Subject: Pallet robots for our parcel hubs, framework tender

Dear design office,

We run the national post's parcel hubs. We want to buy 400 autonomous mobile robots a year that lift pallets from the hall floor, carry them across the hall and set them down again. Today, hand trucks do this in lanes that people also use.

The pallets are wooden, to EN 13698, and are entered from their 1,200 mm face. They are 1,000 mm deep, with openings 100 mm high. Three bottom boards, 22 mm thick, lie across the way in. They are 100, 145 and 100 mm wide, with two equal gaps between them. A loaded pallet weighs up to 1,500 kg.

The robot may be at most 1,700 mm long, 1,350 mm wide and, without its load, 750 mm high. It must turn on the spot, loaded, inside a 2.0 m circle. Our service lifts take 500 kg, so it may weigh no more than that empty. We need 1.0 m/s with a full load, ramps of 5% and floor joints of 5 mm. From standing before a pallet to driving off with it may take 35 s. It should work seven hours between charges.

It must conform to ISO 3691-4 for driverless trucks, and bids without a path to that are excluded. Our own depot fitters must be able to change wheels, bearings and drives without cutting or welding, since the tender scores upkeep over ten years.

The price we have in mind is EUR 30,000 each. We know you as a plate and welding works with a small machine shop. You told us that this volume pays for no moulds, dies or press tools, and that only your flat-bed router can take a whole frame.

Kind regards,
Head of Hub Equipment

The designer's answer:

**1. What the pallet and the lane ask for**

The load is 1,500 kg. With 500 kg of robot, the most allowed, 2,000 kg has to move. On a 5% ramp, with 2% rolling resistance, that takes 2,000 × 9.81 × 0.07 = 1,370 N. The other hard cases are a pallet held off the floor in front of the robot, and a person who steps on a fork's tip.

**2. Carry the pallet over the wheels**

- A counterbalanced truck loses. Behind a 1,000 mm pallet, 700 mm of length remain. 500 kg at the far end of that give 350 kg·m, against 1,500 × 0.5 = 750 kg·m.
- A straddle truck has 1,350 − 1,200 = 150 mm for two legs. 75 mm each can't house a driven wheel.
- A pallet truck turns about its fork rollers, some 740 mm from the heel. With 500 mm of body behind that, it sweeps about 2.5 m.

So the body is an E of three legs, 1,450 x 1,200 mm, with a fork in each slot. The forks run out, lift the pallet, and the body drives under it. The drive axle lies at mid-length, so the corners sweep √(625² + 500²) + 100 = 900 mm, a 1.8 m circle.

**3. Let each fork stand on its own feet**

A mast on the carriage would hang the pallet's centre 0.65 m ahead of the rail blocks, which are 78 mm apart. That is 14.7 kN × 0.65 / 0.078 = 122 kN, or 61 kN on each side, and a size 20 block stands 27.8 kN. A full-length lower frame would be trapped by the bottom boards.

Each fork therefore has two half-scissor legs, 470 mm apart, which come down in the two gaps. In mid-lift their rollers pass the far board by 11 mm and the middle one by 8. Legs 480 apart would pass the far board by only 1; boards vary by more, and one caught under load could tear off. Folded, they lie inside a fork 170 wide and 60 high. Its underside is 25 mm up, 3 above the boards, and its top is 15 below the pallet's deck.

The stroke is 190 mm: 15 to meet the pallet, 150 to reach the deck's height and 25 to clear it. Each leg stands on a bogie with two polyurethane rollers. With the pallet against the heel, a heel roller takes 750 × 359/470 / 2 = 286 kg plus its share of the fork. It is rated 400 kg.

**4. One screw for two legs**

The price decides this: a screw at each leg would double the servos and drivers. A 25 x 10 ball screw pushes the heel crosshead, and two 14 mm rods push the tip one.

Where the fork meets the pallet, 10 mm of lift take 3.3 mm of draw. That asks 7.36 kN × 10/3.3 = 22 kN, about 24 with friction. The 750 W servo gives 2.39 N m × 25 × 2π/0.010 × 0.81 = 30 kN, at 20 mm/s. The 159 mm of draw take 8 s.

An 81206 roller bearing takes the thrust, and a needle thrust bearing takes the pull when the legs fold. Two toothed belts run side by side, and either holds the load.

**5. Guide the fork without loading the guide**

The fork floats on a size 20 rail and on a greased iron gib 123 mm beside it. 400 N sideways at the tip put 400 × 1.376 / 0.123 = 4.5 kN on the gib. The rail alone would take that as a twist.

**6. Reach past a whole pallet**

The usable fork is 1,203 mm long. The reach is 1,250, so the heel comes out 47 mm ahead of the legs, and 17 ahead of their safety edges. The carriage runs on a rail in each outer leg.

More distance between its blocks would cost reach. At 78 mm, a 75 kg person on a fork's tip puts 736 N × 1.39 / 0.078 = 13.1 kN on one block. Rails and blocks sit between milled shoulders, so no screw holds by friction.

A 20 x 20 ball screw in the centre leg drives the carriage through a blade in a 16 mm slot. Its 400 W servo gives 1.27 × 2 × 2π/0.020 × 0.85 = 680 N. The nut floats 1.5 mm each way, because the centre leg sags and the outer ones don't.

**7. Keep the drive wheels pressed down**

Each 130 mm wheel shares a rocker with a rear castor. Of the pallet's weight, 568/820 falls on the pivots and 360/590 of that on the drive wheels: 317 kg each, before the robot's own weight. They are rated 600 kg. Grip thus grows with the load.

The foot of a 5% ramp tilts the rocker by 0.05 × 590/820, which is 2.1°. It has 2.5°. Two 1,000 W servos with 18:1 hubs give 54 N m each, so 2 × 54/0.065 = 1,660 N, at 1.1 m/s.

**8. A centre leg without a wheel**

It has no room for a castor beside the reach drive, so it hangs on a 30 x 120 beam of S355. A third of the load, 4.9 kN at 0.75 m, twists each half of the beam with 1.8 kN m. That is 60 MPa, and S355 this thick yields in shear at 345/√3 = 199. The nose sags by an estimated 8 mm, and its safety edge has 24 mm to the floor.

**9. See people, and feel them**

Four safety scanners look out through notches at the corners. Safety edges cover the legs' ends, the flanks and the rear beam, where a foot can stand too close to be seen. A safety stop is a controlled ramp, and only then do the brakes close. At 1.8 m/s² the ramp takes 280 mm from 1 m/s, and the 0.1 s before it another 100.

From the 0.1 m/s creep a stop takes 13 mm, which an edge 6 mm deep can't give. The edges are therefore 30 deep and give 16; the rear beam's is 45 deep and gives 25. The forks reach at that creep while their tips are clear of the pallet, over the first 47 mm and the last 203, and at 0.25 m/s between.

For a pick the scanners are muted over the pallet's width, so there only the edges feel a foot. At 0.16 m/s a stop would take 23 mm. The body therefore drives up to a pallet and under it at 0.11 m/s at most: 11 mm in the 0.1 s before the ramp and 3.4 on it make 14.4, of the 16 that the edges give.

**10. Power and cables**

Two 48 V, 20 Ah packs slide in from the rear. They hold 1.92 kWh, or 274 W over seven hours. Eight leads reach the carriage through a cable chain and a flat duct behind the blade. A hanging loop behind each fork takes up the lift.

**Making, at 400 a year without tools**

- Frame, carriage and forks: laser-cut S235 and S355 plate, welded. Plate is also the cheapest way to this stiffness.
- Rail grooves: cut on the router in one set-up of the stress-relieved frame, with run-outs for the disc cutter.
- Scissor arms, links and bogie plates: laser-cut S355 with reamed bores, each serving both sides.
- Crossheads: milled 42CrMo4. Thrust and bearing blocks: milled aluminium.
- Pins, shafts and axles: turned and ground.
- Housing: laser-cut and folded sheet. Cable duct: sintered PA12.
- Bought: servos, gearboxes, ball screws, rails, bearings, wheels, castors, rollers, scanners and batteries.

**Assembly and service**

1. Weld and stress-relieve the frame, cut its grooves, drill and coat it.
2. Fit scanners, rockers and castors from below, then the rails and the reach drive.
3. Build each fork on the bench, with its legs put in from below.
4. Lower the forks onto the carriage, set each straight by its gib, and pin that.
5. Slide the carriage on from the front; fit the blade screws, rail stops and top beam.
6. Fit the wired housing on two dowels, then panels, batteries and lidar.

The scissor pins are headed and held by clips. Motors slide to free their belts, and the rockers come out downwards.

**Check against the brief**

The model that follows doesn't yet have the fork tips' edges, nor the larger packs and their housing, which are asked for below. All of them hold up its release.

- Load 1,500 kg: met for the drives, rollers and beam worked out above. The lift screw's life, the legs' arms, links and pins, and the welds' fatigue have to be worked out; the screw and the welded frame are then to be tested.
- Pallet: met at nominal size for the rollers, with 8 mm or more between them and the boards. The forks pass only 3 above the boards, and their sag at full reach has to be worked out. Worn pallets are to be tested.
- Length, width, height: met, at 1,540 and 1,260 mm over the safety edges, and 673. The edges and housing asked for below have 160, 90 and 77 mm to grow in.
- Turning circle: met, 1.8 m.
- Mass: to be tested. It is planned at 450 kg, and the parts as drawn come to some 483. The larger packs, their housing and the fork tips' edges must stay within the other 17.
- Speed 1.0 m/s: met, 1.1.
- 5% ramp: met in pull and rocker travel. Stopping down it isn't shown: 1.8 m/s² asks 2,000 × (1.8 + 9.81 × 0.03) = 4,190 N, and the wheels' peak is 2 × 125/0.065 = 3,850. A gentler stop there, with longer scanner fields, has to be worked out. 5 mm joints: to be tested.
- Pick in 35 s: open. The moves alone take 34.3 (6.5 reach, of which 2.5 at the creep, 8 lift, 11.8 drive under, with its first 0.45 m at the creep, 8 lower). Ramps and pauses must fit in the other 0.7, or the lift needs a faster drive; to be worked out, then tested.
- Seven hours: missed. Steady driving under full load takes 2,000 × 9.81 × 0.02 × 1.0 = 392 W at the wheels alone, and the packs hold 274. The hubs' duty has to be worked out first. The packs must then grow to suit it, and the housing with them, since their bays are full; both add mass.
- ISO 3691-4: missed. The fork tips have no edges, so a foot close to them is neither seen nor felt. It has to be worked out how an edge there can give more than 13 mm, go in under the pallet's deck, leave the tip sensor its view, and get its lead through the flat duct, which is full. The rest is to be tested.
- Depot repair: met; wheels, bearings and motors are screwed, clipped or pressed, and belts slip off.
- Price: not costed. Bought parts and shop hours have to be added up against the EUR 30,000. Plate, one screw per fork and shared parts serve it.

Trade-offs I accept:

- Pallets can't be entered from an 800 mm face, which the hubs' pallets don't have. The forks are 610 over both, and that face opens only 600.
- A short triangle between each two scanners is unseen, so the robot creeps on its edges when it starts. These edges cost 60 mm of width, and 30 of the 47 mm by which the heel comes out ahead.
- The cable chain passes the front bearing block by only 3 mm. This stays open until its sideways play is known; if that is more, the chain needs a guide.

design.py (build123d, millimetres) builds the pieces and their assembly, and ends with product, the parts list, where each made piece names the folder of its shop programs. Its other words: bodies: what moves as one, the first standing still; joins: how the copies of a body hold; joints: a tree, each at 0 in the pose drawn; stops: copies that meet at the end of a range; loops: pins that close a linkage; couples: gears, screws, belts and cables; rolls: how it runs on the floor; springs: their two ends; cables: drawn only; order: each copy with the way it comes from, and how far; show: about six seconds of the product at work; along: threaded on before the wire is fixed; slings: cloth or cord fast to two bodies; carries: the load of its use; yearly: how many are made in a year; spec: the ratings, loads, sizes and flows of such a product; drives: what moves each axis; tools: tool points with their payload. Part 1 of 6:

FILE: design.py
"""Pallet lifting mobile robot: an E-shaped body with two reach forks, 1450 x 1200 x 556."""

import math
from functools import cache
from itertools import accumulate

from build123d import *


# ---- Frame. x runs across, the fork tips point to -y, and the drive axle lies at y = 0.
END, SIDE, CORNER_R = 725, 600, 100
DECK_Z, DECK_T = 150, 6
FLOOR_Z, FLOOR_T, FLOOR_LIP = 30, 8, 6
WALL_Z0, WALL_Z1 = FLOOR_Z + FLOOR_T, DECK_Z - DECK_T
SLOT_X, WALL_T, SKIRT_T = 324, 12, 5
LEG_X0, LEG_X1 = SLOT_X + WALL_T, SIDE - SKIRT_T
NOTCH_X, NOTCH_Z, NOTCH_R = 450, 78, 8  # the safety scanners look out here
NOTCH_Y, REAR_NOTCH_X = 550, LEG_X0
LIGHT_L, LIGHT_H, LIGHT_Z = 1030, 10, 105
BACKING_T, BACKING_H, BACKING_Y0, BACKING_Y1, BACKING_PLAY = 5, 40, -496, 545, 0.5
RIB_T, RIB_YS = 8, (-500, -300, -100)
HARNESS_W, HARNESS_Z, NOSE_LEAD = 34, 112, (86, -708)  # cable ways
RUB_Y0, RUB_Y1, RUB_W, RUB_T, RUB_Z = 23, 545, 12, 10, 70
BEAM_Y, BEAM_T = 710, 30
CENTRE_X, NOSE_T, BLADE_SLOT = 111, 10, 16
CENTRE_IN = CENTRE_X - WALL_T
COVER_X0 = BLADE_SLOT - CENTRE_IN
WINDOW_X0, WINDOW_X1, WINDOW_Y0, WINDOW_Y1 = -40, 68, -93, 620
COVER_BAR_T, COVER_BAR_H, COVER_BAR_STEP, COVER_SCREW_Z = 10, 40, 10, 124
COVER_RIB_X, COVER_RIB_W, COVER_RIB_H, SEAT_L, SEAT_H, SERVICE_Y = -56, 30, 10, 12, 20, 640
COVER_SCREW_YS = [-704 + 174 * k for k in range(8)]
HATCH_Y, HATCH_Z, HATCH_L, HATCH_H, HATCH_PITCH, HATCH_T = 335, 62, 120, 36, 90, 1.5
WALL_PANEL_AT, WALL_PANEL_SIZE, WALL_PANEL_SCREWS, WALL_OPENING = (-238, 91), (196, 82), (148, 66), (120, 44)
EDGE_H, EDGE_D, EDGE_T, EDGE_PROUD, EDGE_SCREW_Y = 30, 54, 6, 30, 712
LEG_EDGE_X, LEG_EDGE_L, NOSE_EDGE_L, EDGE_PITCH = 410, 184, 234, 120
REAR_EDGE_X, REAR_LEAD_X = 418, 344
FLANK_EDGE_L, FLANK_SCREW_XS, FLANK_LEAD = 1100, (-515, -330, -150, 150, 330, 515), (585, -540)  # from notch to notch
BUMPER_PROUD, BUMPER_H, BUMPER_SCREW_XS, BUMPER_LEAD = 45, 30, (-270, -90, 90, 270), (-5, 46)  # the rear beam's safety edge

# ---- Running gear
WHEEL_D, WHEEL_W, WHEEL_X, WHEEL_RATIO = 130, 64, 540, 18
WHEEL_Z = WHEEL_D / 2
ROCKER_T, ROCKER_X, ROCKER_INNER_X, ROCKER_SWING = 12, 492, 388, 2.5  # the foot of a 5 % ramp takes 2.1
PIVOT_Y, PIVOT_Z, PIVOT_D, PIVOT_BUSH, PIVOT_T, PIVOT_BOLTS = 230, 92, 20, 23, 20, 70
PIVOT_FLANGE, PIVOT_JOURNAL = 1.5, 21.5
PIVOT_XS = (ROCKER_INNER_X - ROCKER_T / 2 - PIVOT_FLANGE - 0.2 - PIVOT_T / 2, ROCKER_X + ROCKER_T / 2 + PIVOT_FLANGE + 0.2 + PIVOT_T / 2)
PIVOT_L = round(PIVOT_XS[1] - PIVOT_XS[0] + PIVOT_T)
PAD_T, PAD_L, PIVOT_EAR = 12, 100, 16
ROCKER_Y0, ROCKER_Y1, ROCKER_KNEE, ROCKER_TIE_Y, ROCKER_END = -62, 625, 505, 176, 645
HUB_BOLTS = [(y, WHEEL_Z + z) for y in (-49, 49) for z in (-18, 18)]
CASTOR_X, CASTOR_Y, CASTOR_H, CASTOR_D, CASTOR_TRAIL = 430, 590, 104, 75, 28
CASTOR_BOLTS, CASTOR_PLATE, CASTOR_SWEEP, SHELF_T, SHELF_X = 80, 100, 156, 10, 494
CORNER_X, CORNER_Y, CORNER_EARS, CORNER_EAR_W, CORNER_PAD_T, SHELF_CUT = 532, 657, 96, 20, 8, (468, 630)
SCANNER_W, SCANNER_H, SCANNER_R, SCANNER_HEAD, SCANNER_BOLTS, SCANNER_THREAD = 80, 95, 16, (72, 38), 56, 8  # a compact safety laser scanner, type 3 of IEC 61496
SCANNER_PLATE_T, SCANNER_ROOM = 5, 4

# ---- Size 20 profile rail and its blocks
RAIL_W, RAIL_H, RAIL_WAIST, RAIL_PITCH, RAIL_SINK = 20, 17.5, 14.6, 60, 8.5
BLOCK_L, BLOCK_W, BLOCK_H, BLOCK_GAP, BLOCK_HOLES, BLOCK_THREAD = 77.5, 44, 30, 4.6, (36, 32), 6
SHIM_T, SHIM_L, BLOCK_PAD_T, BLOCK_PAD_L, SHOULDER = 1, 50, 4, 137, 10
GROOVE_FIT, HEAD_WAY = 0.04, 10  # how much wider a groove is than its rail or block; the hole that takes a block screw's head

# ---- Reach
REACH, RAIL_Z, BLOCK_Y0 = 1250, 115, 547
RAIL_Y0, RAIL_Y1 = BLOCK_Y0 - REACH, 703
RAIL_HOLE_YS = [RAIL_PITCH * (k - 11.5) for k in range(24)]
RAIL_SEAT, RAIL_SEAT_L, RAIL_SEAT_W, RUN_OUT = 3, 1392, RAIL_W + GROOVE_FIT, (10, 26)
RAIL_X = SLOT_X + RAIL_SEAT
BLOCK_YS = (BLOCK_Y0 + BLOCK_L / 2, BLOCK_Y0 + 1.5 * BLOCK_L + 0.5)
STOP_T, STOP_H, STOP_LEG, STOP_SCREW_Y, STOP_PITCH = 3, 34, 14, -714, 20
REACH_X, REACH_Z, REACH_D, REACH_LEAD, REACH_NUT_D = -60, 76, 20, 20, 39
HOUSE_L, HOUSE_W, HOUSE_TOP, HOUSE_BOLTS = 24, 48, 104, 32  # bearing blocks
HOUSE_YS = (NOSE_T - END + HOUSE_L / 2, 634)
CARRIER_Y0, CARRIER_L, CARRIER_W, CARRIER_H, BLADE_T = 575, 35, 50, 66, 12
FLOAT, END_PLAY, SLEEVE_D, KEEPER_T, KEEPER_SIZE = 1.5, 0.1, 8, 6, (50, 62)  # the ball nut floats in its carrier
BLADE_X = BLADE_SLOT / 2 - CENTRE_IN
BLADE_SCREW_YS = (CARRIER_Y0 + 8, CARRIER_Y0 + CARRIER_L - 8)
BRACKET_T, BRACKET_Y0, BRACKET_Y1, BRACKET_ROOT, FLAG_X, FLAG_H = 5, 600, 624, (-12, 24), 84, 24  # the chain's bracket
BRACKET_Y, BRACKET_Z = (BRACKET_Y0 + BRACKET_Y1) / 2, REACH_Z + CARRIER_H / 2
REACH_PLATE_Y, REACH_PLATE_T, REACH_PLATE_TOP, REACH_MOTOR_Z = HOUSE_YS[1] + HOUSE_L / 2, 8, 113, 70
LID_X0, LID_X1, LID_Y1, LID_Z0, LID_SCREW_XS = -97, 73.5, 697, 45, (-25, 0)  # the reach belt's guard
REACH_PLATE_X0, REACH_PLATE_SCREWS = -91, [(REACH_X + x, REACH_Z + z) for x in (-18, 18) for z in (-14, 20)]
SWITCH_YS, SWITCH_Z, SWITCH_PITCH = (BRACKET_Y, BRACKET_Y - REACH), 102, 20
CHAIN_X, CHAIN_W, CHAIN_H, CHAIN_PITCH, CHAIN_BEND_Y, CHAIN_R = 14, 94, 28, 48, -25, 52
CHAIN_Z, CHAIN_BAR, CHAIN_WALL = WALL_Z0 + CHAIN_R, 22, 1.5
CHAIN_FOOT_Y, CHAIN_SCREWS = 25, 50
ELBOW_Z, ELBOW_X1, ELBOW_Y0, ELBOW_Y1, ELBOW_R, ELBOW_WALL = 126, -35, 637, 691, 22, 1.5  # the cables' duct through the blade's slot
ELBOW_FOOT, ELBOW_SCREWS = (19, 8), [(-44.5, 607), (-44.5, 619)]
BUFFER_Z, BUFFER_D = 70, 20

# ---- Carriage
CARRIAGE_Y0, CARRIAGE_Y1, CARRIAGE_Z0, CARRIAGE_Z1 = 556, 700, 19, 370
CHEEK_T = 12
CHEEK_X = RAIL_X - BLOCK_H - SHIM_T - BLOCK_PAD_T - CHEEK_T / 2
POST_X, POST_T, POST_Y1, JAMB = 150, 20, 615, 22
CARRIAGE_X = CHEEK_X + CHEEK_T / 2 + JAMB
TOP_T, TOP_Y1 = 15, 644
TOP_NOTCH = (224, 274, 590)  # a raised fork's leads stand in it
TOP_SCREWS = [(POST_X, 570), (POST_X, 600), (CHEEK_X, 590), (CHEEK_X, 630)]
BRIDGE_Z, BRIDGE_T, TIE_Y, TIE_T, TIE_Z, TONGUE_X = 157, 8, 692, 8, 200, 120
BOX_X0, BOX_X1, BOX_Z0, BOX_Z1, BOX_T, BOX_FRAME_T = -82, 135, 156, 362, 2, 6
BOX_SCREWS = [(x, z) for x in (-58, 118) for z in (173, 351)]
BOSS_X0, BOSS_X1, BOSS_Z0, BOSS_Z1, BOSS_D, BOSS_DROP = -45, 109, 192, 341, 24, 8
SIDE_COVER_T, SIDE_COVER_SCREWS = 1.5, [(566, 171), (566, 341), (625, CARRIAGE_Z1 + TOP_T / 2)]
DRIVER_XS, DRIVER_Z, DRIVER_SIZE, DRIVER_EARS = (-28, 64), 265, (130, 90, 36), 144
SOCKET_PITCH = 14

# ---- Fork, about its own middle line
FORK_X, FORK_W, FORK_H, FORK_Z, FORK_T, FORK_SIDE_T = 220, 170, 60, 85, 6, 8
FORK_Z0, FORK_Z1, FORK_IN = FORK_Z - FORK_H, FORK_Z - FORK_T, FORK_W / 2 - FORK_SIDE_T
FORK_Y1, TAPER_L, TIP_W, EYE_X, EYE_Y = 545, 46, 132, 66, 448
TIP_L, TIP_T, TIP_Z, TIP_SCREW_Y, TIP_SENSOR_PITCH, TIP_BEND = 26, 4, 71, -715, 30, 4
LIFT, LIFT_SPARE, LEAD_X, LEAD_Y, LEAD_HOLE = 190, 5, 60, 520, 9
# The two legs in each fork and their drive
SCREW_Z, SCREW_D, SCREW_LEAD, GEARBOX_RATIO = 52, 25, 10, 25
SLIDER_Y, LEG_PITCH, DRAW = 359, 470, 163  # the legs stand in the two openings between a pallet's bottom boards, as EN 13698
ARM_L, ARM_RISE, ARM_T, ARM_X, ARM_EYE, ARM_NOSE, KNEE_AT, KNEE_DROP = 232, 13, 12, 35, 14, 12, 140, 13
SPACER_AT, SPACER_RISE, SPACER_D, SPACER_THREAD = 163, 8, 14, 15
LINK_L, LINK_T, LINK_RISE, SIDE_PLAY = 185, 12, 25, 0.2
LUG_T, LUG_L, FORK_RIB_H, PIN_WAY = 10, 45, 16, 23
PIN_D, PIN_PLAY, BUSH_D, PIN_HEAD, PIN_HEAD_T, CLIP_GROOVE, CLIP_T = 18, 0.03, 20, 22, 2.5, 12, 1.3  # f7 pins, and bushes in H7 bores, as ISO 3547
PIN_OVER, PIN_CHAMFER, CLIP_SLOT = 4, 0.8, CLIP_T + 0.05
ARM_IN, LINK_X = ARM_X - ARM_T / 2, ARM_X + ARM_T / 2 + SIDE_PLAY + LINK_T / 2
LINK_OUT, KNEE_Z = LINK_X + LINK_T / 2, SCREW_Z - KNEE_DROP
LUG_Z, LINK_ANGLE = KNEE_Z + LINK_RISE, math.degrees(math.asin(LINK_RISE / LINK_L))
SLIDER_YS = (SLIDER_Y, SLIDER_Y - LEG_PITCH)
LUG_YS = [y - KNEE_AT - LINK_L * math.cos(math.radians(LINK_ANGLE)) for y in SLIDER_YS]
ROLLER_D, ROLLER_W, AXLE_D, AXLE_END = 50, 46, 16, 12
BOGIE_PITCH, BOGIE_T, BOGIE_EYE, BOGIE_PIN_D, NOSE_BUSH_D = 58, 5, 11, 12, 14
BOGIE_OUT, BOGIE_IN = ARM_IN - SIDE_PLAY, ARM_IN - SIDE_PLAY - BOGIE_T
AXLE_STEPS, BOGIE_PIN_STEPS = (BOGIE_IN, BOGIE_OUT - 0.3), (BOGIE_OUT, ARM_IN + ARM_T - 0.5)
CROSS_X, CROSS_H, CROSS_T, CROSS_R, CROSS_HOLE, EAR, EAR_IN = 76, 50, 25, 5, 28, 15, 18
CROSS_Y1, STEP_X, STEP_Z, CABLE_STEP = EAR + CROSS_T, 67, 9, 7
PIN_GRIP, THROUGH_GRIP = LINK_OUT - EAR_IN + SIDE_PLAY, 2 * LINK_OUT + SIDE_PLAY
LEDGE_W, LEDGE_H, LEDGE_L, LEDGE_Y, LEDGE_Z, LEDGE_PITCH, LEDGE_PLAY = 8, 10, 200, -54, 37, 80, 0.3
GROOVE_X = FORK_IN - LEDGE_W - LEDGE_PLAY - CROSS_R
ROD_X, ROD_D, ROD_L, ROD_THREAD = 66, 14, LEG_PITCH - CROSS_T, 18
DRAW_STOP, LIMIT_X, LIMIT_Z, LIMIT_OUT, TAB_W, TAB_T = (30, 30, 10), 64, 70, 20, 15, 3
LIMIT_YS = (SLIDER_Y + CROSS_Y1 + 2.5, SLIDER_Y + EAR - DRAW - 1.5)  # the lift switches' faces; each trips at a gap of 3
NUT_D, NUT_L, NUT_FLANGE, NUT_BOLTS, NUT_THREAD = 40, 85, 12, 36, 16
THRUST_Y, THRUST_L, THRUST_W, WING_X, WING_H, WING_R, WING_BOLT_X, WING_THREAD = 492, 55, 66, 61, 24, 11, 53, 18
THRUST_BEARING, THRUST_WASHER, THRUST_PLAY, COLLAR_T, THRUST_WEB = (30, 52, 16), 4.25, 0.2, 8, 12.5  # an 81206
JOURNAL_D, JOURNAL_BUSH_D, PULL_BEARING_D, PULL_BEARING_H, PULL_WASHER = 17, 19, 30, 7.5, 2.75  # an AXK 1730 between two LS 1730 washers
THRUST_DEEP = COLLAR_T + THRUST_BEARING[2]
JOURNAL_Y = THRUST_Y + THRUST_DEEP + THRUST_WEB
BULKHEAD_T, BULKHEAD_X, TOE_Z = 15, 35, 35
BULKHEAD_Y = FORK_Y1 - BULKHEAD_T
TAIL_X, TAIL_T, TAIL_Z, TAIL_TIE = 44, 6, 150, (575, 114)
DRIVE_Y, DRIVE_T, DRIVE_Z0 = POST_Y1 + BLOCK_H + SHIM_T, 10, 22
SKIM, SKIM_X, RUNNER_X, RUNNER_ZS = 0.5, -47.5, 56, (42, 172)  # the drive plate's milled wing and runner
GIB_Y, GIB_Z, GIB_L, GIB_W, GIB_T, GIB_DEEP, GIB_PLAY, GIB_HOLE = DRIVE_Y + DRIVE_T / 2, 204, 328, 40, 10, 7.5, 0.1, 8
GIB_SCREWS = [(y, z) for y in (-12, 12) for z in (-135, -45, 45, 135)]
GIB_PINS, GIB_PIN_L = [(12, z) for z in (-152, 0, 152)], 20
SHIELD_W, SHIELD_Y1, SHIELD_Z0, SHIELD_T, SHIELD_PITCH = 84, 688, 21, 1.5, 50  # the lift belts' guards
GEARBOX_D, GEARBOX_L, GEARBOX_FLANGE, GEARBOX_PILOT, GEARBOX_BOLTS, GEARBOX_THREAD, GEARBOX_HEX = 60, 110, 10, 50, 49.5, 12, 13
GUIDE_ZS = [CARRIAGE_Z1 - LIFT - LIFT_SPARE - d for d in (1.5 * BLOCK_L + 0.5, BLOCK_L / 2)]
GUIDE_HOLE_ZS = [44 + RAIL_PITCH * k for k in range(6)]

# ---- Heel: three nested stainless trays, the foremost a flap that senses the pallet
HEEL_CHEEK_T, HEEL_CHEEK_Y1, HEEL_CHEEK_Z, HEEL_SCREW_Y, HEEL_SCREW_ZS = 6, 527, 275, 511, (135, 243)
BACK_W, BACK_Y, BACK_D, BACK_Z0, BACK_Z1, BACK_T = 134, 497, 22, 88, 296, 2
TRAY_W, TRAY_D, TRAY_Z0, TRAY_Z1, TRAY_T = 122, 13.5, 92, 291, 1.5
FLAP_W, FLAP_Y, FLAP_Z0, FLAP_Z1, FLAP_T, FLAP_SWING = 110, 478, 96, 288, 2, 4  # pressed, it stands upright at FLAP_Y
HINGE_Y, HINGE_Z, HINGE_D, STUD_Z, FLAP_SENSOR_Z = 488, 276, 4, 263, 200
HINGE_L, HINGE_GRIP, HINGE_GROOVE, HINGE_SLOT = TRAY_W + 5, TRAY_W + 0.2, 3.2, 0.65  # for DIN 6799 clips
SENSOR_GAP, SENSOR_L, SENSOR_HOLE = 1, 45, 8.4  # M8 inductive sensors
SPRING_D, SPRING_WIRE, SPRING_FREE, SPRING_L = 7, 0.8, 26, 17.6

# ---- Servo motors (flange, pilot, bolt circle, shaft, shaft length, body length) and HTD 5M belt drives
SERVO_80, SERVO_60 = (80, 70, 90, 19, 39, 146), (60, 50, 70, 14, 30, 140)
BELT_PITCH, BELT_LAND, BELT_BACK, BELT_TOOTH = 5, 0.57, 1.17, 1.9
LIFT_BELT, REACH_BELT = (32, 32, 64, 9), (40, 20, 70, 9)  # teeth of wheel, pinion and belt; width
LIFT_BELT_Y, REACH_BELT_Y, TAKE_UP = 672.5, 670, 3  # a motor slides by TAKE_UP to tension its belt
TWIN_PITCH = 11  # each lift has two belts side by side, and either holds the load
TWIN_BELT = (*LIFT_BELT[:3], LIFT_BELT[3] + TWIN_PITCH)

# ---- Housing
HOOD_X, HOOD_Z, HOOD_CHAMFER, HOOD_T = 463, 556, 49, 2
FRONT_Y, PANEL_T, FRAME_T, RIM = 552, 2, 4, 16
HOOD_Y0, HOOD_Y1 = FRONT_Y + PANEL_T, END - PANEL_T
OPEN_X, OPEN_Z, TUNNEL_T = 337, 389, 4
ROOF_Z = OPEN_Z + TUNNEL_T
FRONT_SCREWS = [(s * x, z) for s in (1, -1) for x, z in ((102, 547), (362, 547), (454, 456), (454, 185), (346, 185), (346, 360), (285, 399), (85, 399))]
REAR_SCREWS = [(s * x, z) for s in (1, -1) for x, z in ((102, 547), (362, 547), (326, 185), (326, 384), (110, 384))]
TRAY_X0, FOOT_T = OPEN_X + TUNNEL_T, 8  # battery trays
FOOT_SCREWS, FOOT_DOWEL, DOWEL_D, DOWEL_L = [(350, 600), (350, 690), (440, 690)], (430, 600), 6, 10
DUCT_X, DUCT_Y, DUCT_SIZE = 362, 569.5, (36, 19)  # cable way from the housing into each leg
PACK_X, PACK_SIZE, PACK_SCREWS = 393, (100, 142, 320), [(368, 486), (418, 486)]
DOCK_Z, DOCK_SIZE, DOCK_NOSE, DOCK_PITCH = 402, (36, 20), (28, 14, 10), 22  # the packs' blind-mate sockets
CAMERA_Z, CAMERA_WINDOW, CAMERA_SCREWS, BEZEL_T, BEZEL_PITCH = 492, (124, 48), (114, 38), 3, 146
LENS_X, LENS_D, EMITTER_X, EMITTER_SIZE = 39, 30, -10, (64, 31)
MAST_Y, MAST_L, MAST_X, MAST_FOOT, MAST_H, MAST_T = 628, 130, 79, 104, 16, 2
MAST_SCREWS = [(x, y) for x in (-96, 96) for y in (-41, 41)]
GUARD_X, GUARD_H, GUARD_FOOT, GUARD_WINDOW, GUARD_SLOTS = 61, 58, 22, 94, (9, 10, 4, 34)
GUARD_SCREWS = [(x, y) for x in (-63, 63) for y in (-50, 50)]
GUARD_SCALLOP, MAST_NOTCH = (108, 7), (108, 14)  # width and depth of the hollows in their front edges, round the plugs
LIDAR_Y, LIDAR_SIZE, LIDAR_HEIGHTS, LIDAR_GLASS, LIDAR_CAP, LIDAR_BOLTS = 3, (98, 102), (26, 28, 38, 9), 68, 78, 60
PLUG_PITCH, PLUG_Z, GROMMET_D = 21, 12, 30
AERIAL_Y, AERIAL_Z, AERIAL_PLATE, AERIAL_PITCH, AERIAL_FOOT, AERIAL_SCREWS = 632, 258, (54, 150), 32, -58, 136
# The electrical panel and the rear's fittings
PANEL_X, PANEL_Y0, PANEL_Y1, MOUNT_T, UPRIGHT_X, UPRIGHT_H = 316, 562, 694, 3, -85, 141
PANEL_Z = ROOF_Z + MOUNT_T
PANEL_SCREWS = [(x, y) for x in (-163, 124) for y in (578, 686)]
TRAVEL_DRIVER, REACH_DRIVER = (-238, 635), (-79, 635)
CONTROLLER_X, CONTROLLER_EARS, NETWORK_X, NETWORK_EARS, UPRIGHT_Z = -236, 144, -122, 58, 492
BOARD_AT, BOARD_SIZE, BOARD_HOLES, BOARD_R, BOARD_T, STANDOFF_H = (58, 635), (116, 90), (106, 80), 3, 1.6, 10
BOARD_SOCKETS = {name: (16 * (k % 6) - 40, 66 * (k // 6) - 33) for k, name in enumerate((
    "CAN", "lidar", "left light", "right light", "display", "supply", "speaker", "left fork", "right fork", "camera", "end switch", "fan"))}
DIN_X0, DIN_L, DIN_Y, DIN_PITCH = 130, 184, 630, 160
MODULES = {"Main fuse": 26, "Contactor": 35, "Converter": 40, "Safety controller": 44}
BRANCH_AT, BRANCH_SIZE, BRANCH_EARS, BRANCH_PITCH = (222, 577.5), (140, 18, 30), 154, 10.5
PRECHARGE_AT, PRECHARGE_SIZE, PRECHARGE_EARS = (68, 578.5), (70, 20, 30), 84
BRANCHES = ("right lift", "right return", "left lift", "left return", "isolator", "contactors", "reach", "travel", "travel return", "converter", "left pack", "switched", "right pack")
BUTTON_Z, STOP_BUTTON_X, RESET_X, RELEASE_X, ISOLATOR_X = 505, 280, -200, -238, 215
DISPLAY_Z, DISPLAY_SIZE, DISPLAY_SCREWS = 472, (170, 106), (182, 90)
FAN_AT, SPEAKER_AT, GRILLE_PITCH = (145, 490), (-145, 490), 50
CHARGE_Z, CHARGE_SIZE, CHARGE_PITCH, CONTACT_Z, CONTACT_W, PILOT_W = 250, (120, 60), 140, 15, 16, 6

# ---- Standard parts
PITCH = {3: 0.5, 4: 0.7, 5: 0.8, 6: 1, 8: 1.25}
CLEAR = {3: 3.4, 4: 4.5, 5: 5.5, 6: 6.6, 8: 9}
KEY = {3: 2.5, 4: 3, 5: 4, 6: 5, 8: 6}
CAP_HEAD = {3: 5.5, 4: 7, 5: 8.5, 6: 10, 8: 13}
WASHER_T = 1.6  # M6
CLINCH_D, CLINCH_H = 5.4, 2  # the hole of a self-clinching M4 nut, and how high it stands
BEARINGS = {"6002": (15, 32, 9, 20.4)}
LEAD_IN, RING_FIT, DOWEL_FIT = 0.5, 0.02, 0.03  # chamfer of a bore; how much smaller it is than a bearing and an m6 dowel
BUSH_FIT, BUSH_PLAY, PRESS_FIT = 0.03, 0.02, 0.04  # a wrapped bush's excess outside and, once fitted, inside; a pressed shaft's excess
X, Y, Z = Vector(1, 0, 0), Vector(0, 1, 0), Vector(0, 0, 1)
LOW, HIGH = (Align.CENTER, Align.CENTER, Align.MIN), (Align.CENTER, Align.CENTER, Align.MAX)


# ======== Features that many pieces share
def at(point, way=Z, across=None):
    """The place at a point whose z axis looks along way."""
    return Plane(origin=point, x_dir=across, z_dir=way).location


def grid(a, b, about=(0, 0)):
    """The corners of a rectangular hole pattern."""
    return [(about[0] + i * a / 2, about[1] + j * b / 2) for i in (-1, 1) for j in (-1, 1)]


def ears(centre, pitch):
    return [(centre[0] + s * pitch / 2, centre[1]) for s in (-1, 1)]


def bolt_square(servo):
    return servo[2] / math.sqrt(2)


def field(a0, a1, b0, b1, r=0, mode=Mode.ADD):
    """A rectangle between its edges, in the open sketch."""
    with Locations(((a0 + a1) / 2, (b0 + b1) / 2)):
        if r:
            RectangleRounded(abs(a1 - a0), abs(b1 - b0), r, mode=mode)
        else:
            Rectangle(abs(a1 - a0), abs(b1 - b0), mode=mode)


def window(a0, a1, b0, b1, r=0):
    field(a0, a1, b0, b1, r, Mode.SUBTRACT)


def outline(*points, mode=Mode.ADD):
    """A polygon through its corners, in the open sketch."""
    area = sum(p[0] * q[1] - q[0] * p[1] for p, q in zip(points, points[1:] + points[:1]))
    Polygon(*(points if area > 0 else points[::-1]), align=None, mode=mode)


def holes(d, points):
    with Locations(*points):
        Circle(d / 2, mode=Mode.SUBTRACT)


def block(x0, x1, y0, y1, z0, z1, mode=Mode.ADD):
    with Locations(((x0 + x1) / 2, (y0 + y1) / 2, (z0 + z1) / 2)):
        Box(abs(x1 - x0), abs(y1 - y0), abs(z1 - z0), mode=mode)


def boss(d, length, points, way=Z, mode=Mode.ADD):
    """Cylinders that start at the points and run along way."""
    with Locations(*[at(p, way) for p in points]):
        Cylinder(d / 2, length, align=LOW, mode=mode)


def drill(d, depth, points, way=Z):
    boss(d, depth, points, way, Mode.SUBTRACT)


def tap(d, depth, points, way=Z):
    """Blind threads, with three pitches of core hole beyond them."""
    drill(d, depth, points, way)
    drill(round(d - PITCH[d], 1), depth + 3 * PITCH[d], points, way)


def lead_in(d, points, way=Z):
    """The chamfer at a bore's mouth."""
    with Locations(*[at(p, way) for p in points]):
        Cone(d / 2 + LEAD_IN, d / 2, LEAD_IN, align=LOW, mode=Mode.SUBTRACT)


def seat(d, depth, points, way=Z):
    drill(d, depth, points, way)
    lead_in(d, points, way)


def sink(d, depth, points, way=Z):
    """Clearance holes countersunk for ISO 10642 heads."""
    drill(CLEAR[d], depth, points, way)
    with Locations(*[at(p, way) for p in points]):
        Cone(1.12 * d, CLEAR[d] / 2, 1.12 * d - CLEAR[d] / 2, align=LOW, mode=Mode.SUBTRACT)


def bent(plane, t, r, *points):
    """The section of a sheet t thick whose middle runs through the points, with bends of inner radius r."""
    p = [Vector(*q) for q in points]
    ways = [(b - a).normalized() for a, b in zip(p, p[1:])]
    normals = [Vector(-w.Y, w.X) for w in ways]
    mitres = [normals[0], *[(a + b) / (1 + a.dot(b)) for a, b in zip(normals, normals[1:])], normals[-1]]
    left, right = [[q + m * (s * t / 2) for q, m in zip(p, mitres)] for s in (1, -1)]
    with BuildSketch(plane) as section:
        outline(*[(q.X, q.Y) for q in right + left[::-1]])
        for k, (a, b) in enumerate(zip(ways, ways[1:]), 1):
            inner, outer = (left, right) if a.cross(b).Z > 0 else (right, left)
            fillet(section.vertices().sort_by_distance(inner[k])[0], r)
            fillet(section.vertices().sort_by_distance(outer[k])[0], r + t)
    return section.sketch


def turned(*points):
    """The half section (radius, z) of a round piece."""
    with BuildSketch(Plane.XZ) as section:
        outline(*points)
    return section.sketch


def motor_mount(servo, d, centre, turn):
    """A pilot slot and four wide holes, in the open sketch: the motor slides along the slot, and flange nuts clamp it."""
    with Locations(centre):
        SlotCenterToCenter(TAKE_UP, servo[1] + 0.4, rotation=turn, mode=Mode.SUBTRACT)
    holes(d + TAKE_UP, grid(bolt_square(servo), bolt_square(servo), centre))


def belt_span(wheel, pinion, teeth, width):
    """The distance between the axes of a toothed belt's pulleys."""
    run = BELT_PITCH * (teeth - (wheel + pinion) / 2)
    return round((run + math.sqrt(run**2 - 2 * (BELT_PITCH * (wheel - pinion) / math.pi) ** 2)) / 4, 1)


LIFT_MOTOR_Z = SCREW_Z + belt_span(*LIFT_BELT)
DRIVE_TOP = LIFT_MOTOR_Z + 45
PANEL_HOLES = ears(TRAVEL_DRIVER, DRIVER_EARS) + ears(REACH_DRIVER, DRIVER_EARS) + ears(BRANCH_AT, BRANCH_EARS) + ears(PRECHARGE_AT, PRECHARGE_EARS)
DIN_HOLES, WALL_PANEL_HOLES = ears((DIN_X0 + DIN_L / 2, DIN_Y), DIN_PITCH), grid(*WALL_PANEL_SCREWS, WALL_PANEL_AT)
LEDGE_HOLE_YS = [y + LEDGE_Y + k * LEDGE_PITCH for y in SLIDER_YS for k in (-1, 0, 1)]
UPRIGHT_HOLES = ears((CONTROLLER_X, UPRIGHT_Z), CONTROLLER_EARS) + ears((NETWORK_X, UPRIGHT_Z), NETWORK_EARS)
FITTING_SCREWS = grid(*DISPLAY_SCREWS, (0, DISPLAY_Z)) + ears((0, CHARGE_Z), CHARGE_PITCH)
REACH_MOTOR_X = REACH_X + round(math.sqrt(belt_span(*REACH_BELT) ** 2 - (REACH_Z - REACH_MOTOR_Z) ** 2), 1)


# ======== Frame: laser-cut plate, stitch-welded (MAG) in a fixture. Flat plates lie about their own middle plane, and serve both sides.
def make_deck():
    with BuildPart() as deck:
        with BuildSketch() as plan:
            field(SLOT_X, SIDE, -END, END)
            fillet(plan.vertices().group_by(Axis.X)[-1], CORNER_R)
            holes(CLEAR[6], FOOT_SCREWS)
            holes(DOWEL_D - DOWEL_FIT, [FOOT_DOWEL])
            with Locations((DUCT_X, DUCT_Y)):
                RectangleRounded(*DUCT_SIZE, 5, mode=Mode.SUBTRACT)
        extrude(amount=DECK_T / 2, both=True)
    return deck.part


def scanner_plan(room=0, mode=Mode.ADD):
    """A scanner's body and the ears of its plate, in the open sketch."""
    RectangleRounded(SCANNER_W + room, SCANNER_W + room, SCANNER_R + room / 2, mode=mode)
    SlotCenterToCenter(CORNER_EARS, CORNER_EAR_W + room, mode=mode)


def make_leg_floor():
    """Its windows let the rocker, the front castor, the scanners and the driver for the housing's screws in from below."""
    with BuildPart() as floor:
        with BuildSketch() as plan:
            field(SLOT_X - FLOOR_LIP, SIDE, -END, END)
            fillet(plan.vertices().group_by(Axis.X)[-1], CORNER_R)
            window(LEG_X0 + 1, WHEEL_X + WHEEL_W / 2 + 8, -75, 75, 10)
            window(PIVOT_XS[0] - 14, PIVOT_XS[1] + 14, 0, PIVOT_Y + 60, 10)
            window(ROCKER_INNER_X - 18, ROCKER_X + 12, PIVOT_Y, ROCKER_END + 8, 10)
            holes(CASTOR_SWEEP, [(CASTOR_X, CASTOR_Y), (CASTOR_X, -CASTOR_Y)])
            for s in (1, -1):
                with Locations(Pos(CORNER_X, s * CORNER_Y) * Rot(0, 0, -45 * s)):
                    scanner_plan(SCANNER_ROOM, Mode.SUBTRACT)
                SlotCenterPoint(((CORNER_X + CASTOR_X) / 2, s * (CORNER_Y + CASTOR_Y) / 2), (CORNER_X, s * CORNER_Y), 60, mode=Mode.SUBTRACT)
            window(FOOT_SCREWS[0][0] - 7, CASTOR_X, FOOT_SCREWS[0][1] - 7, FOOT_SCREWS[0][1] + 7, 6)
            holes(13, FOOT_SCREWS[1:])
            window(SLOT_X - FLOOR_LIP, SLOT_X, BEAM_Y, END)
            holes(5, ears((LEG_EDGE_X, -EDGE_SCREW_Y), EDGE_PITCH) + ears((REAR_EDGE_X, EDGE_SCREW_Y), EDGE_PITCH))
            holes(5, [(SIDE - END + EDGE_SCREW_Y, y) for y in FLANK_SCREW_XS])
            holes(14, [(LEG_EDGE_X, -EDGE_SCREW_Y)])  # for two leads
            holes(10, [(REAR_LEAD_X, EDGE_SCREW_Y), FLANK_LEAD])
        extrude(amount=FLOOR_T / 2, both=True)
    return floor.part


def make_rail_wall(seated=True):
    """The rail's groove is cut in the finished frame, with a disc cutter that runs out into a slot at each end; both its shoulders hold the rail."""
    with BuildPart() as wall:
        with BuildSketch(Plane.YZ):
            field(SKIRT_T - END, END - SKIRT_T, WALL_Z0, WALL_Z1)
            with Locations(*ears((0, RAIL_Z), RAIL_SEAT_L + RUN_OUT[0])):
                RectangleRounded(*RUN_OUT, 2, mode=Mode.SUBTRACT)
        extrude(amount=WALL_T / 2, both=True)
        if seated:
            with BuildSketch(Plane.YZ.offset(-WALL_T / 2)):
                with Locations((0, RAIL_Z)):
                    Rectangle(RAIL_SEAT_L + RUN_OUT[0], RAIL_SEAT_W)
            extrude(amount=RAIL_SEAT, mode=Mode.SUBTRACT)
            drill(5, WALL_T, [(-WALL_T / 2, y, z) for y, z in [(y, RAIL_Z) for y in RAIL_HOLE_YS] + grid(2 * STOP_SCREW_Y, STOP_PITCH, (0, RAIL_Z))], X)
    return wall.part


def make_skirt():
    """The rear notch runs up to the rail wall, so that the scanner looks along the rear beam."""
    x, y, notches = SIDE - SKIRT_T / 2, END - SKIRT_T / 2, ((NOTCH_X, -1), (REAR_NOTCH_X, 1))
    with BuildPart() as skirt:
        extrude(bent(Plane.XY.offset(WALL_Z0), SKIRT_T, CORNER_R - SKIRT_T, (SLOT_X, -y), (x, -y), (x, y), (SLOT_X, y)), amount=WALL_Z1 - WALL_Z0)
        for start, s in notches:
            block(start, SIDE, s * NOTCH_Y, s * END, WALL_Z0, NOTCH_Z, Mode.SUBTRACT)
        corners = [p for start, s in notches for p in ((start, s * y, NOTCH_Z), (x, s * NOTCH_Y, NOTCH_Z))]
        fillet([min(skirt.edges(), key=lambda e: (e.center() - Vector(p)).length) for p in corners], NOTCH_R)
        with BuildSketch(Plane.YZ.offset(LEG_X1)):
            with Locations((0, LIGHT_Z)):
                SlotOverall(LIGHT_L, LIGHT_H)
        extrude(amount=SKIRT_T, mode=Mode.SUBTRACT)
    return skirt.part


def make_left_skirt():
    return mirror(make_skirt(), Plane.YZ)


def make_light_backing():
    """Closes the skirt behind its slot, so that the skirt works as one web."""
    with BuildPart() as backing:
        Box(BACKING_T, BACKING_Y1 - BACKING_Y0, BACKING_H)
    return backing.part


def make_leg_rib():
    with BuildPart() as rib:
        with BuildSketch(Plane.XZ):
            field(LEG_X0, LEG_X1, WALL_Z0, WALL_Z1)
            window(LEG_X0, LEG_X0 + HARNESS_W, HARNESS_Z, WALL_Z1)
            window(LEG_X1 - BACKING_T - BACKING_PLAY, LEG_X1, LIGHT_Z - BACKING_H / 2 - BACKING_PLAY, LIGHT_Z + BACKING_H / 2 + BACKING_PLAY)
            window(SHELF_X + 12, LEG_X1 - 20, WALL_Z0 + 20, WALL_Z1 - 20, 15)
        extrude(amount=RIB_T / 2, both=True)
    return rib.part


def make_rub_strip():
    """A ledge on the slot's wall, beside the stowed fork."""
    with BuildPart() as strip:
        Box(RUB_W, RUB_Y1 - RUB_Y0, RUB_T)
    return strip.part


def make_castor_shelf():
    """Its outer front corner is cut away round the scanner."""
    front, back, (x, y) = SKIRT_T - END, RIB_YS[0] - RIB_T / 2, SHELF_CUT
    with BuildPart() as shelf:
        with BuildSketch():
            outline((LEG_X0, front), (x, front), (x, x - SHELF_X - y), (SHELF_X, -y), (SHELF_X, back), (LEG_X0, back))
            holes(8, grid(CASTOR_BOLTS, CASTOR_BOLTS, (CASTOR_X, -CASTOR_Y)))
            window(LEG_EDGE_X - 20, LEG_EDGE_X + 12, -END, 8 - EDGE_SCREW_Y)
        extrude(amount=SHELF_T / 2, both=True)
    return shelf.part


def make_pivot_pad():
    with BuildPart() as pad:
        with BuildSketch():
            field(LEG_X0, LEG_X1, -PAD_L / 2, PAD_L / 2)
            holes(8, [(x, s * PIVOT_BOLTS / 2) for x in PIVOT_XS for s in (1, -1)])
        extrude(amount=PAD_T / 2, both=True)
    return pad.part


def make_lidar_pad():
    with BuildPart() as pad:
        with BuildSketch():
            SlotOverall(CORNER_EARS + CORNER_EAR_W, 40)
            holes(5, ears((0, 0), CORNER_EARS))
        extrude(amount=CORNER_PAD_T / 2, both=True)
    return pad.part


def make_scanner_plate():
    """A scanner is screwed under it on the bench; its ears are then reached from below."""
    with BuildPart() as plate:
        with BuildSketch():
            scanner_plan()
            holes(CLEAR[5], ears((0, 0), CORNER_EARS))
        extrude(amount=-SCANNER_PLATE_T)
        sink(5, SCANNER_PLATE_T, [(x, y, 0) for x, y in grid(SCANNER_BOLTS, SCANNER_BOLTS)], -Z)
    return plate.part


def make_rear_beam():
    """It carries the centre leg in torsion: 60 MPa under a third of the load. The fixture holds the leg's nose 1 high for welding, and its weight brings it level."""
    with BuildPart() as beam:
        block(-SLOT_X, SLOT_X, -BEAM_T / 2, BEAM_T / 2, FLOOR_Z, DECK_Z)
        tap(6, 14, [(s * CHEEK_X, -BEAM_T / 2, BUFFER_Z) for s in (1, -1)], Y)
        tap(5, 9, [(x, BEAM_T / 2 - END + EDGE_SCREW_Y, FLOOR_Z) for x in BUMPER_SCREW_XS])
        drill(10, BEAM_T, [(BUMPER_LEAD[0], -BEAM_T / 2, BUMPER_LEAD[1])], Y)
    return beam.part


def make_centre_floor():
    with BuildPart() as floor:
        with BuildSketch():
            field(-CENTRE_X - FLOOR_LIP, CENTRE_X + FLOOR_LIP, -END, BEAM_Y)
            holes(CLEAR[5], [(CHAIN_X + s * CHAIN_SCREWS / 2, CHAIN_FOOT_Y) for s in (1, -1)])
            holes(5, [(s * EDGE_PITCH / 2, -EDGE_SCREW_Y) for s in (1, -1)])
            holes(10, [NOSE_LEAD])
        extrude(amount=FLOOR_T / 2, both=True)
        sink(6, FLOOR_T, [(REACH_X + s * HOUSE_BOLTS / 2, y, -FLOOR_T / 2) for y in HOUSE_YS for s in (1, -1)])
    return floor.part


def make_slot_wall():
    """The centre leg's left wall; the blade's slot runs along its top."""
    with BuildPart() as wall:
        with BuildSketch(Plane.YZ):
            field(-END, BEAM_Y, WALL_Z0, DECK_Z)
        extrude(amount=WALL_T / 2, both=True)
    return wall.part


def make_cover_wall():
    with BuildPart() as wall:
        with BuildSketch(Plane.YZ):
            field(-END, BEAM_Y, WALL_Z0, WALL_Z1)
            holes(CLEAR[3], [(y + s * SWITCH_PITCH / 2, SWITCH_Z) for y in SWITCH_YS for s in (1, -1)])
            holes(4, [(HATCH_Y + s * HATCH_PITCH / 2, HATCH_Z) for s in (1, -1)])
            with Locations((HATCH_Y, HATCH_Z)):
                SlotOverall(HATCH_PITCH - 24, HATCH_H - 12, mode=Mode.SUBTRACT)
            holes(4, WALL_PANEL_HOLES)
            with Locations(WALL_PANEL_AT):
                SlotOverall(*WALL_OPENING, mode=Mode.SUBTRACT)  # the ball nut is greased through it
        extrude(amount=WALL_T / 2, both=True)
        sink(5, WALL_T, [(WALL_T / 2, y, COVER_SCREW_Z) for y in COVER_SCREW_YS], -X)
    return wall.part


def make_nose_plate():
    with BuildPart() as nose:
        with BuildSketch(Plane.XZ):
            field(-CENTRE_IN, CENTRE_IN, WALL_Z0, WALL_Z1)
            field(-CENTRE_IN, COVER_X0, WALL_Z0, DECK_Z)
        extrude(amount=NOSE_T / 2, both=True)
    return nose.part


def make_centre_cover():
    with BuildPart() as cover:
        with BuildSketch():
            field(COVER_X0, CENTRE_X, -END, BEAM_Y)
            window(WINDOW_X0, CENTRE_X + 10, WINDOW_Y0, WINDOW_Y1, 3)
            window(WINDOW_X0, CENTRE_IN, SERVICE_Y, BEAM_Y)  # the cables rise here, and the reach belt is changed through it
        extrude(amount=DECK_T / 2, both=True)
    return cover.part


def make_cover_strip():
    """Closes the cover's window on the right; it is welded from below."""
    with BuildPart() as strip:
        with BuildSketch():
            field(WINDOW_X1, CENTRE_X, WINDOW_Y0, WINDOW_Y1)
        extrude(amount=DECK_T / 2, both=True)
    return strip.part


def make_cover_bar():
    """Its lower edge bears on the wall, and holds the cover level under a pallet's middle runner; it steps up over the end switch."""
    with BuildPart() as bar:
        with BuildSketch(Plane.YZ):
            field(COVER_SCREW_YS[0] - 10, COVER_SCREW_YS[-1] + 60, WALL_Z1 - COVER_BAR_H, WALL_Z1)
            window(-END, COVER_SCREW_YS[1] - 20, WALL_Z0, WALL_Z1 - COVER_BAR_H + COVER_BAR_STEP, 3)
            holes(5, [(y, COVER_SCREW_Z) for y in COVER_SCREW_YS])
        extrude(amount=COVER_BAR_T / 2, both=True)
    return bar.part


def make_cover_rib():
    """Stiffens the cover's free edge beside the window."""
    with BuildPart() as rib:
        block(-COVER_RIB_W / 2, COVER_RIB_W / 2, NOSE_T + 1 - END, BEAM_Y, -COVER_RIB_H / 2, COVER_RIB_H / 2)
    return rib.part


def make_cover_seat():
    with BuildPart() as rest:
        Box(COVER_RIB_W, SEAT_L, SEAT_H)
    return rest.part


def make_hatch():
    with BuildPart() as hatch:
        with BuildSketch(Plane.YZ):
            RectangleRounded(HATCH_L, HATCH_H, 4)
            holes(CLEAR[4], [(HATCH_PITCH / 2, 0), (-HATCH_PITCH / 2, 0)])
        extrude(amount=HATCH_T)
    return hatch.part


def make_wall_panel():
    with BuildPart() as panel:
        with BuildSketch(Plane.YZ):
            RectangleRounded(*WALL_PANEL_SIZE, 2)
            holes(CLEAR[4], grid(*WALL_PANEL_SCREWS))
        extrude(amount=HATCH_T)
    return panel.part


def make_rail_stop():
    """Its foot lies on the wall at x = 0; the block meets its face at y = 0."""
    m = STOP_T / 2
    with BuildPart() as stop:
        extrude(bent(Plane.XY, STOP_T, STOP_T, (-m, -END - RAIL_Y0), (-m, -m), (-STOP_LEG, -m)), amount=STOP_H / 2, both=True)
        drill(CLEAR[5], STOP_T, [(0, STOP_SCREW_Y - RAIL_Y0, s * STOP_PITCH / 2) for s in (1, -1)], -X)
    return stop.part


# ======== Rockers: each joins a drive wheel to a rear castor
def rocker_stop(y):
    """How high a rocker reaches at y, so that it meets the deck at the end of its swing."""
    return WALL_Z1 - round(abs(y - PIVOT_Y) * math.sin(math.radians(ROCKER_SWING)), 1)


def rocker_tail():
    top = CASTOR_H + SHELF_T
    return [(ROCKER_KNEE - 70, 84), (ROCKER_KNEE, CASTOR_H), (ROCKER_KNEE, top), (ROCKER_Y1, top), (ROCKER_Y1, rocker_stop(ROCKER_Y1)),
            (ROCKER_KNEE, rocker_stop(ROCKER_KNEE) - 1), (PIVOT_Y + 70, 124)]


def make_rocker_arm():
    with BuildPart() as arm:
        with BuildSketch(Plane.YZ):
            outline((ROCKER_Y0, 34), (ROCKER_Y0 + 16, 18), (62, 18), (PIVOT_Y, 54), *rocker_tail(), (0, 124), (ROCKER_Y0 + 20, rocker_stop(ROCKER_Y0)),
                (ROCKER_Y0, rocker_stop(ROCKER_Y0)))
            holes(SERVO_80[1] + 0.4, [(0, WHEEL_Z)])
            holes(6, grid(bolt_square(SERVO_80), bolt_square(SERVO_80), (0, WHEEL_Z)))
            holes(CLEAR[8], HUB_BOLTS)
            holes(PIVOT_D, [(PIVOT_Y, PIVOT_Z)])
        extrude(amount=ROCKER_T / 2, both=True)
        for s in (1, -1):
            lead_in(PIVOT_D, [(s * ROCKER_T / 2, PIVOT_Y, PIVOT_Z)], -s * X)
    return arm.part


def make_rocker_stay():
    with BuildPart() as stay:
        with BuildSketch(Plane.YZ):
            outline((ROCKER_TIE_Y - 14, 124), (ROCKER_TIE_Y - 14, 54), (PIVOT_Y, 54), *rocker_tail())
            holes(PIVOT_D, [(PIVOT_Y, PIVOT_Z)])
        extrude(amount=ROCKER_T / 2, both=True)
        for s in (1, -1):
            lead_in(PIVOT_D, [(s * ROCKER_T / 2, PIVOT_Y, PIVOT_Z)], -s * X)
    return stay.part

def make_rocker_tie():
    with BuildPart() as tie:
        with BuildSketch(Plane.XZ):
            Rectangle(ROCKER_X - ROCKER_INNER_X - ROCKER_T, 56)
        extrude(amount=RIB_T / 2, both=True)
    return tie.part


def make_castor_plate():
    """Its outer rear corner is cut away round the scanner."""
    x0, x1 = CASTOR_X - CASTOR_PLATE / 2 - 4, ROCKER_X + ROCKER_T / 2
    with BuildPart() as plate:
        with BuildSketch():
            outline((x0, ROCKER_KNEE), (x1, ROCKER_KNEE), (x1, ROCKER_Y1), (x1 + ROCKER_Y1 - ROCKER_END, ROCKER_END), (x0, ROCKER_END))
            holes(8, grid(CASTOR_BOLTS, CASTOR_BOLTS, (CASTOR_X, CASTOR_Y)))
        extrude(amount=SHELF_T / 2, both=True)
    return plate.part


def make_rocker_shaft():
    """Its middle is pressed into the rocker; its ends are f7 journals."""
    r, end, shoulder = (PIVOT_D - PIN_PLAY) / 2, PIVOT_L / 2, PIVOT_L / 2 - PIVOT_JOURNAL
    half = [((PIVOT_D + PRESS_FIT) / 2, shoulder), (r, shoulder), (r, end - PIN_CHAMFER), (r - PIN_CHAMFER, end), (0, end)]
    with BuildPart() as shaft:
        revolve(turned(*[(a, -z) for a, z in half[::-1]], *half), Axis.Z)
    return shaft.part


def make_pivot_block():
    top = WALL_Z1 - PAD_T - PIVOT_Z
    with BuildPart() as pivot:
        with BuildSketch(Plane.YZ):
            Circle(24)
            field(-24, 24, 0, top)
            field(-PIVOT_BOLTS / 2 - 12, PIVOT_BOLTS / 2 + 12, top - PIVOT_EAR, top)
            holes(PIVOT_BUSH, [(0, 0)])
        extrude(amount=PIVOT_T / 2, both=True)
        for s in (1, -1):
            lead_in(PIVOT_BUSH, [(s * PIVOT_T / 2, 0, 0)], -s * X)
        drill(CLEAR[8], PIVOT_EAR, [(0, s * PIVOT_BOLTS / 2, top) for s in (1, -1)], -Z)
    return pivot.part


# ======== Reach drive, inside the centre leg
def make_bearing_block():
    """Takes a 6002 bearing from each side; the screw's axis is y."""
    _, outer, wide, _ = BEARINGS["6002"]
    with BuildPart() as house:
        block(-HOUSE_W / 2, HOUSE_W / 2, -HOUSE_L / 2, HOUSE_L / 2, WALL_Z0 - REACH_Z, HOUSE_TOP - REACH_Z)
        drill(outer - 4, HOUSE_L, [(0, -HOUSE_L / 2, 0)], Y)
        for s in (1, -1):
            seat(outer - RING_FIT, wide, [(0, s * HOUSE_L / 2, 0)], -s * Y)
        drill(5, HOUSE_L, [(x - REACH_X, -HOUSE_L / 2, z - REACH_Z) for x, z in REACH_PLATE_SCREWS], Y)
        tap(6, 14, [(s * HOUSE_BOLTS / 2, 0, WALL_Z0 - REACH_Z) for s in (1, -1)])
    return house.part


def reach_nut_bolts():
    return grid(25, round(50 * math.cos(math.radians(30)), 1))


def carrier_outline():
    """About the screw's axis: the nut's seat, and the blade that rises through the slot."""
    left, w, h, top = BLADE_X - BLADE_T / 2 - REACH_X, CARRIER_W / 2, CARRIER_H / 2, BRIDGE_Z - SHIM_T - REACH_Z
    return [(left, -h), (w, -h), (w, h), (left + BLADE_T, h), (left + BLADE_T, top), (left, top)]


def make_nut_carrier():
    """The ball nut and its keeper push it along, but float across it: the screw lies in the centre leg, the carriage rides on the outer ones."""
    corners = carrier_outline()
    with BuildPart() as carrier:
        with BuildSketch(Plane.XZ) as face:
            outline(*corners)
            fillet(face.vertices().sort_by_distance(corners[3])[0], 9)
        extrude(amount=END_PLAY - CARRIER_L)
        drill(SLEEVE_D + 2 * FLOAT, CARRIER_L, [(x, 0, z) for x, z in reach_nut_bolts()], Y)
        drill(REACH_NUT_D + 2 * FLOAT, CARRIER_L, [(0, 0, 0)], Y)
        tap(6, 14, [(BLADE_X - REACH_X, y - CARRIER_Y0, corners[4][1]) for y in BLADE_SCREW_YS], -Z)
        tap(5, 9, [(0, y - CARRIER_Y0, CARRIER_H / 2) for y in BLADE_SCREW_YS], -Z)
    return carrier.part


def make_nut_keeper():
    """Screwed to the ball nut's flange over four sleeves, behind the carrier."""
    with BuildPart() as keeper:
        with BuildSketch(Plane.XZ):
            RectangleRounded(*KEEPER_SIZE, 12)
            holes(REACH_NUT_D + 0.4, [(0, 0)])
            holes(5, reach_nut_bolts())
        extrude(amount=-KEEPER_T)
    return keeper.part


def make_blade_shim():
    """Chosen at assembly, so that the ball nut stands in the middle of its float."""
    with BuildPart() as shim:
        with BuildSketch():
            field(-BLADE_T / 2, BLADE_T / 2, CARRIER_Y0, CARRIER_Y0 + CARRIER_L)
            holes(CLEAR[6], [(0, y) for y in BLADE_SCREW_YS])
        extrude(amount=SHIM_T)
    return shim.part


def make_chain_bracket():
    """Draws the cable chain, far enough back to stay out of its bend at full reach; its turned-down end is the switches' steel flag."""
    t, m, (left, right) = BRACKET_T, BRACKET_T / 2, (REACH_X + x for x in BRACKET_ROOT)
    with BuildPart() as bracket:
        extrude(bent(Plane.XZ.offset(-BRACKET_Y1), t, t, (left, m), (FLAG_X - m, m), (FLAG_X - m, t - FLAG_H)), amount=BRACKET_Y1 - BRACKET_Y0)
        block(left, right, CARRIER_Y0, BRACKET_Y0, 0, t)
        drill(CLEAR[5], t, [(REACH_X, y, 0) for y in BLADE_SCREW_YS])
        drill(5, t, [(x, y, 0) for x, y in ears((CHAIN_X, BRACKET_Y), CHAIN_SCREWS)])
        drill(4, t, [(x, y, 0) for x, y in ELBOW_SCREWS])
    return bracket.part


def make_cable_elbow():
    """A flat duct that rides behind the blade, as thick as it, and takes the carriage's cables up through the slot clear of its edges."""
    path, foot = [(ELBOW_X1, ELBOW_Z), (BLADE_X, ELBOW_Z), (BLADE_X, BRIDGE_Z - SHIM_T)], BRACKET_Z + BRACKET_T
    (wide, thick), way = ELBOW_FOOT, BLADE_T - 2 * ELBOW_WALL
    with BuildPart() as elbow:
        extrude(bent(Plane.XZ.offset(-ELBOW_Y1), BLADE_T, ELBOW_R - BLADE_T / 2, *path), amount=ELBOW_Y1 - ELBOW_Y0)
        extrude(bent(Plane.XZ.offset(ELBOW_WALL - ELBOW_Y1), way, ELBOW_R - way / 2, *path), amount=ELBOW_Y1 - ELBOW_Y0 - 2 * ELBOW_WALL, mode=Mode.SUBTRACT)
        block(ELBOW_X1 - wide, ELBOW_X1, BRACKET_Y0, ELBOW_Y0, foot, foot + thick)
        block(ELBOW_X1 - wide, ELBOW_X1, ELBOW_Y0 - thick, ELBOW_Y0 + ELBOW_WALL, foot, ELBOW_Z + BLADE_T / 2)
        drill(CLEAR[4], thick, [(x, y, foot) for x, y in ELBOW_SCREWS])
    return elbow.part
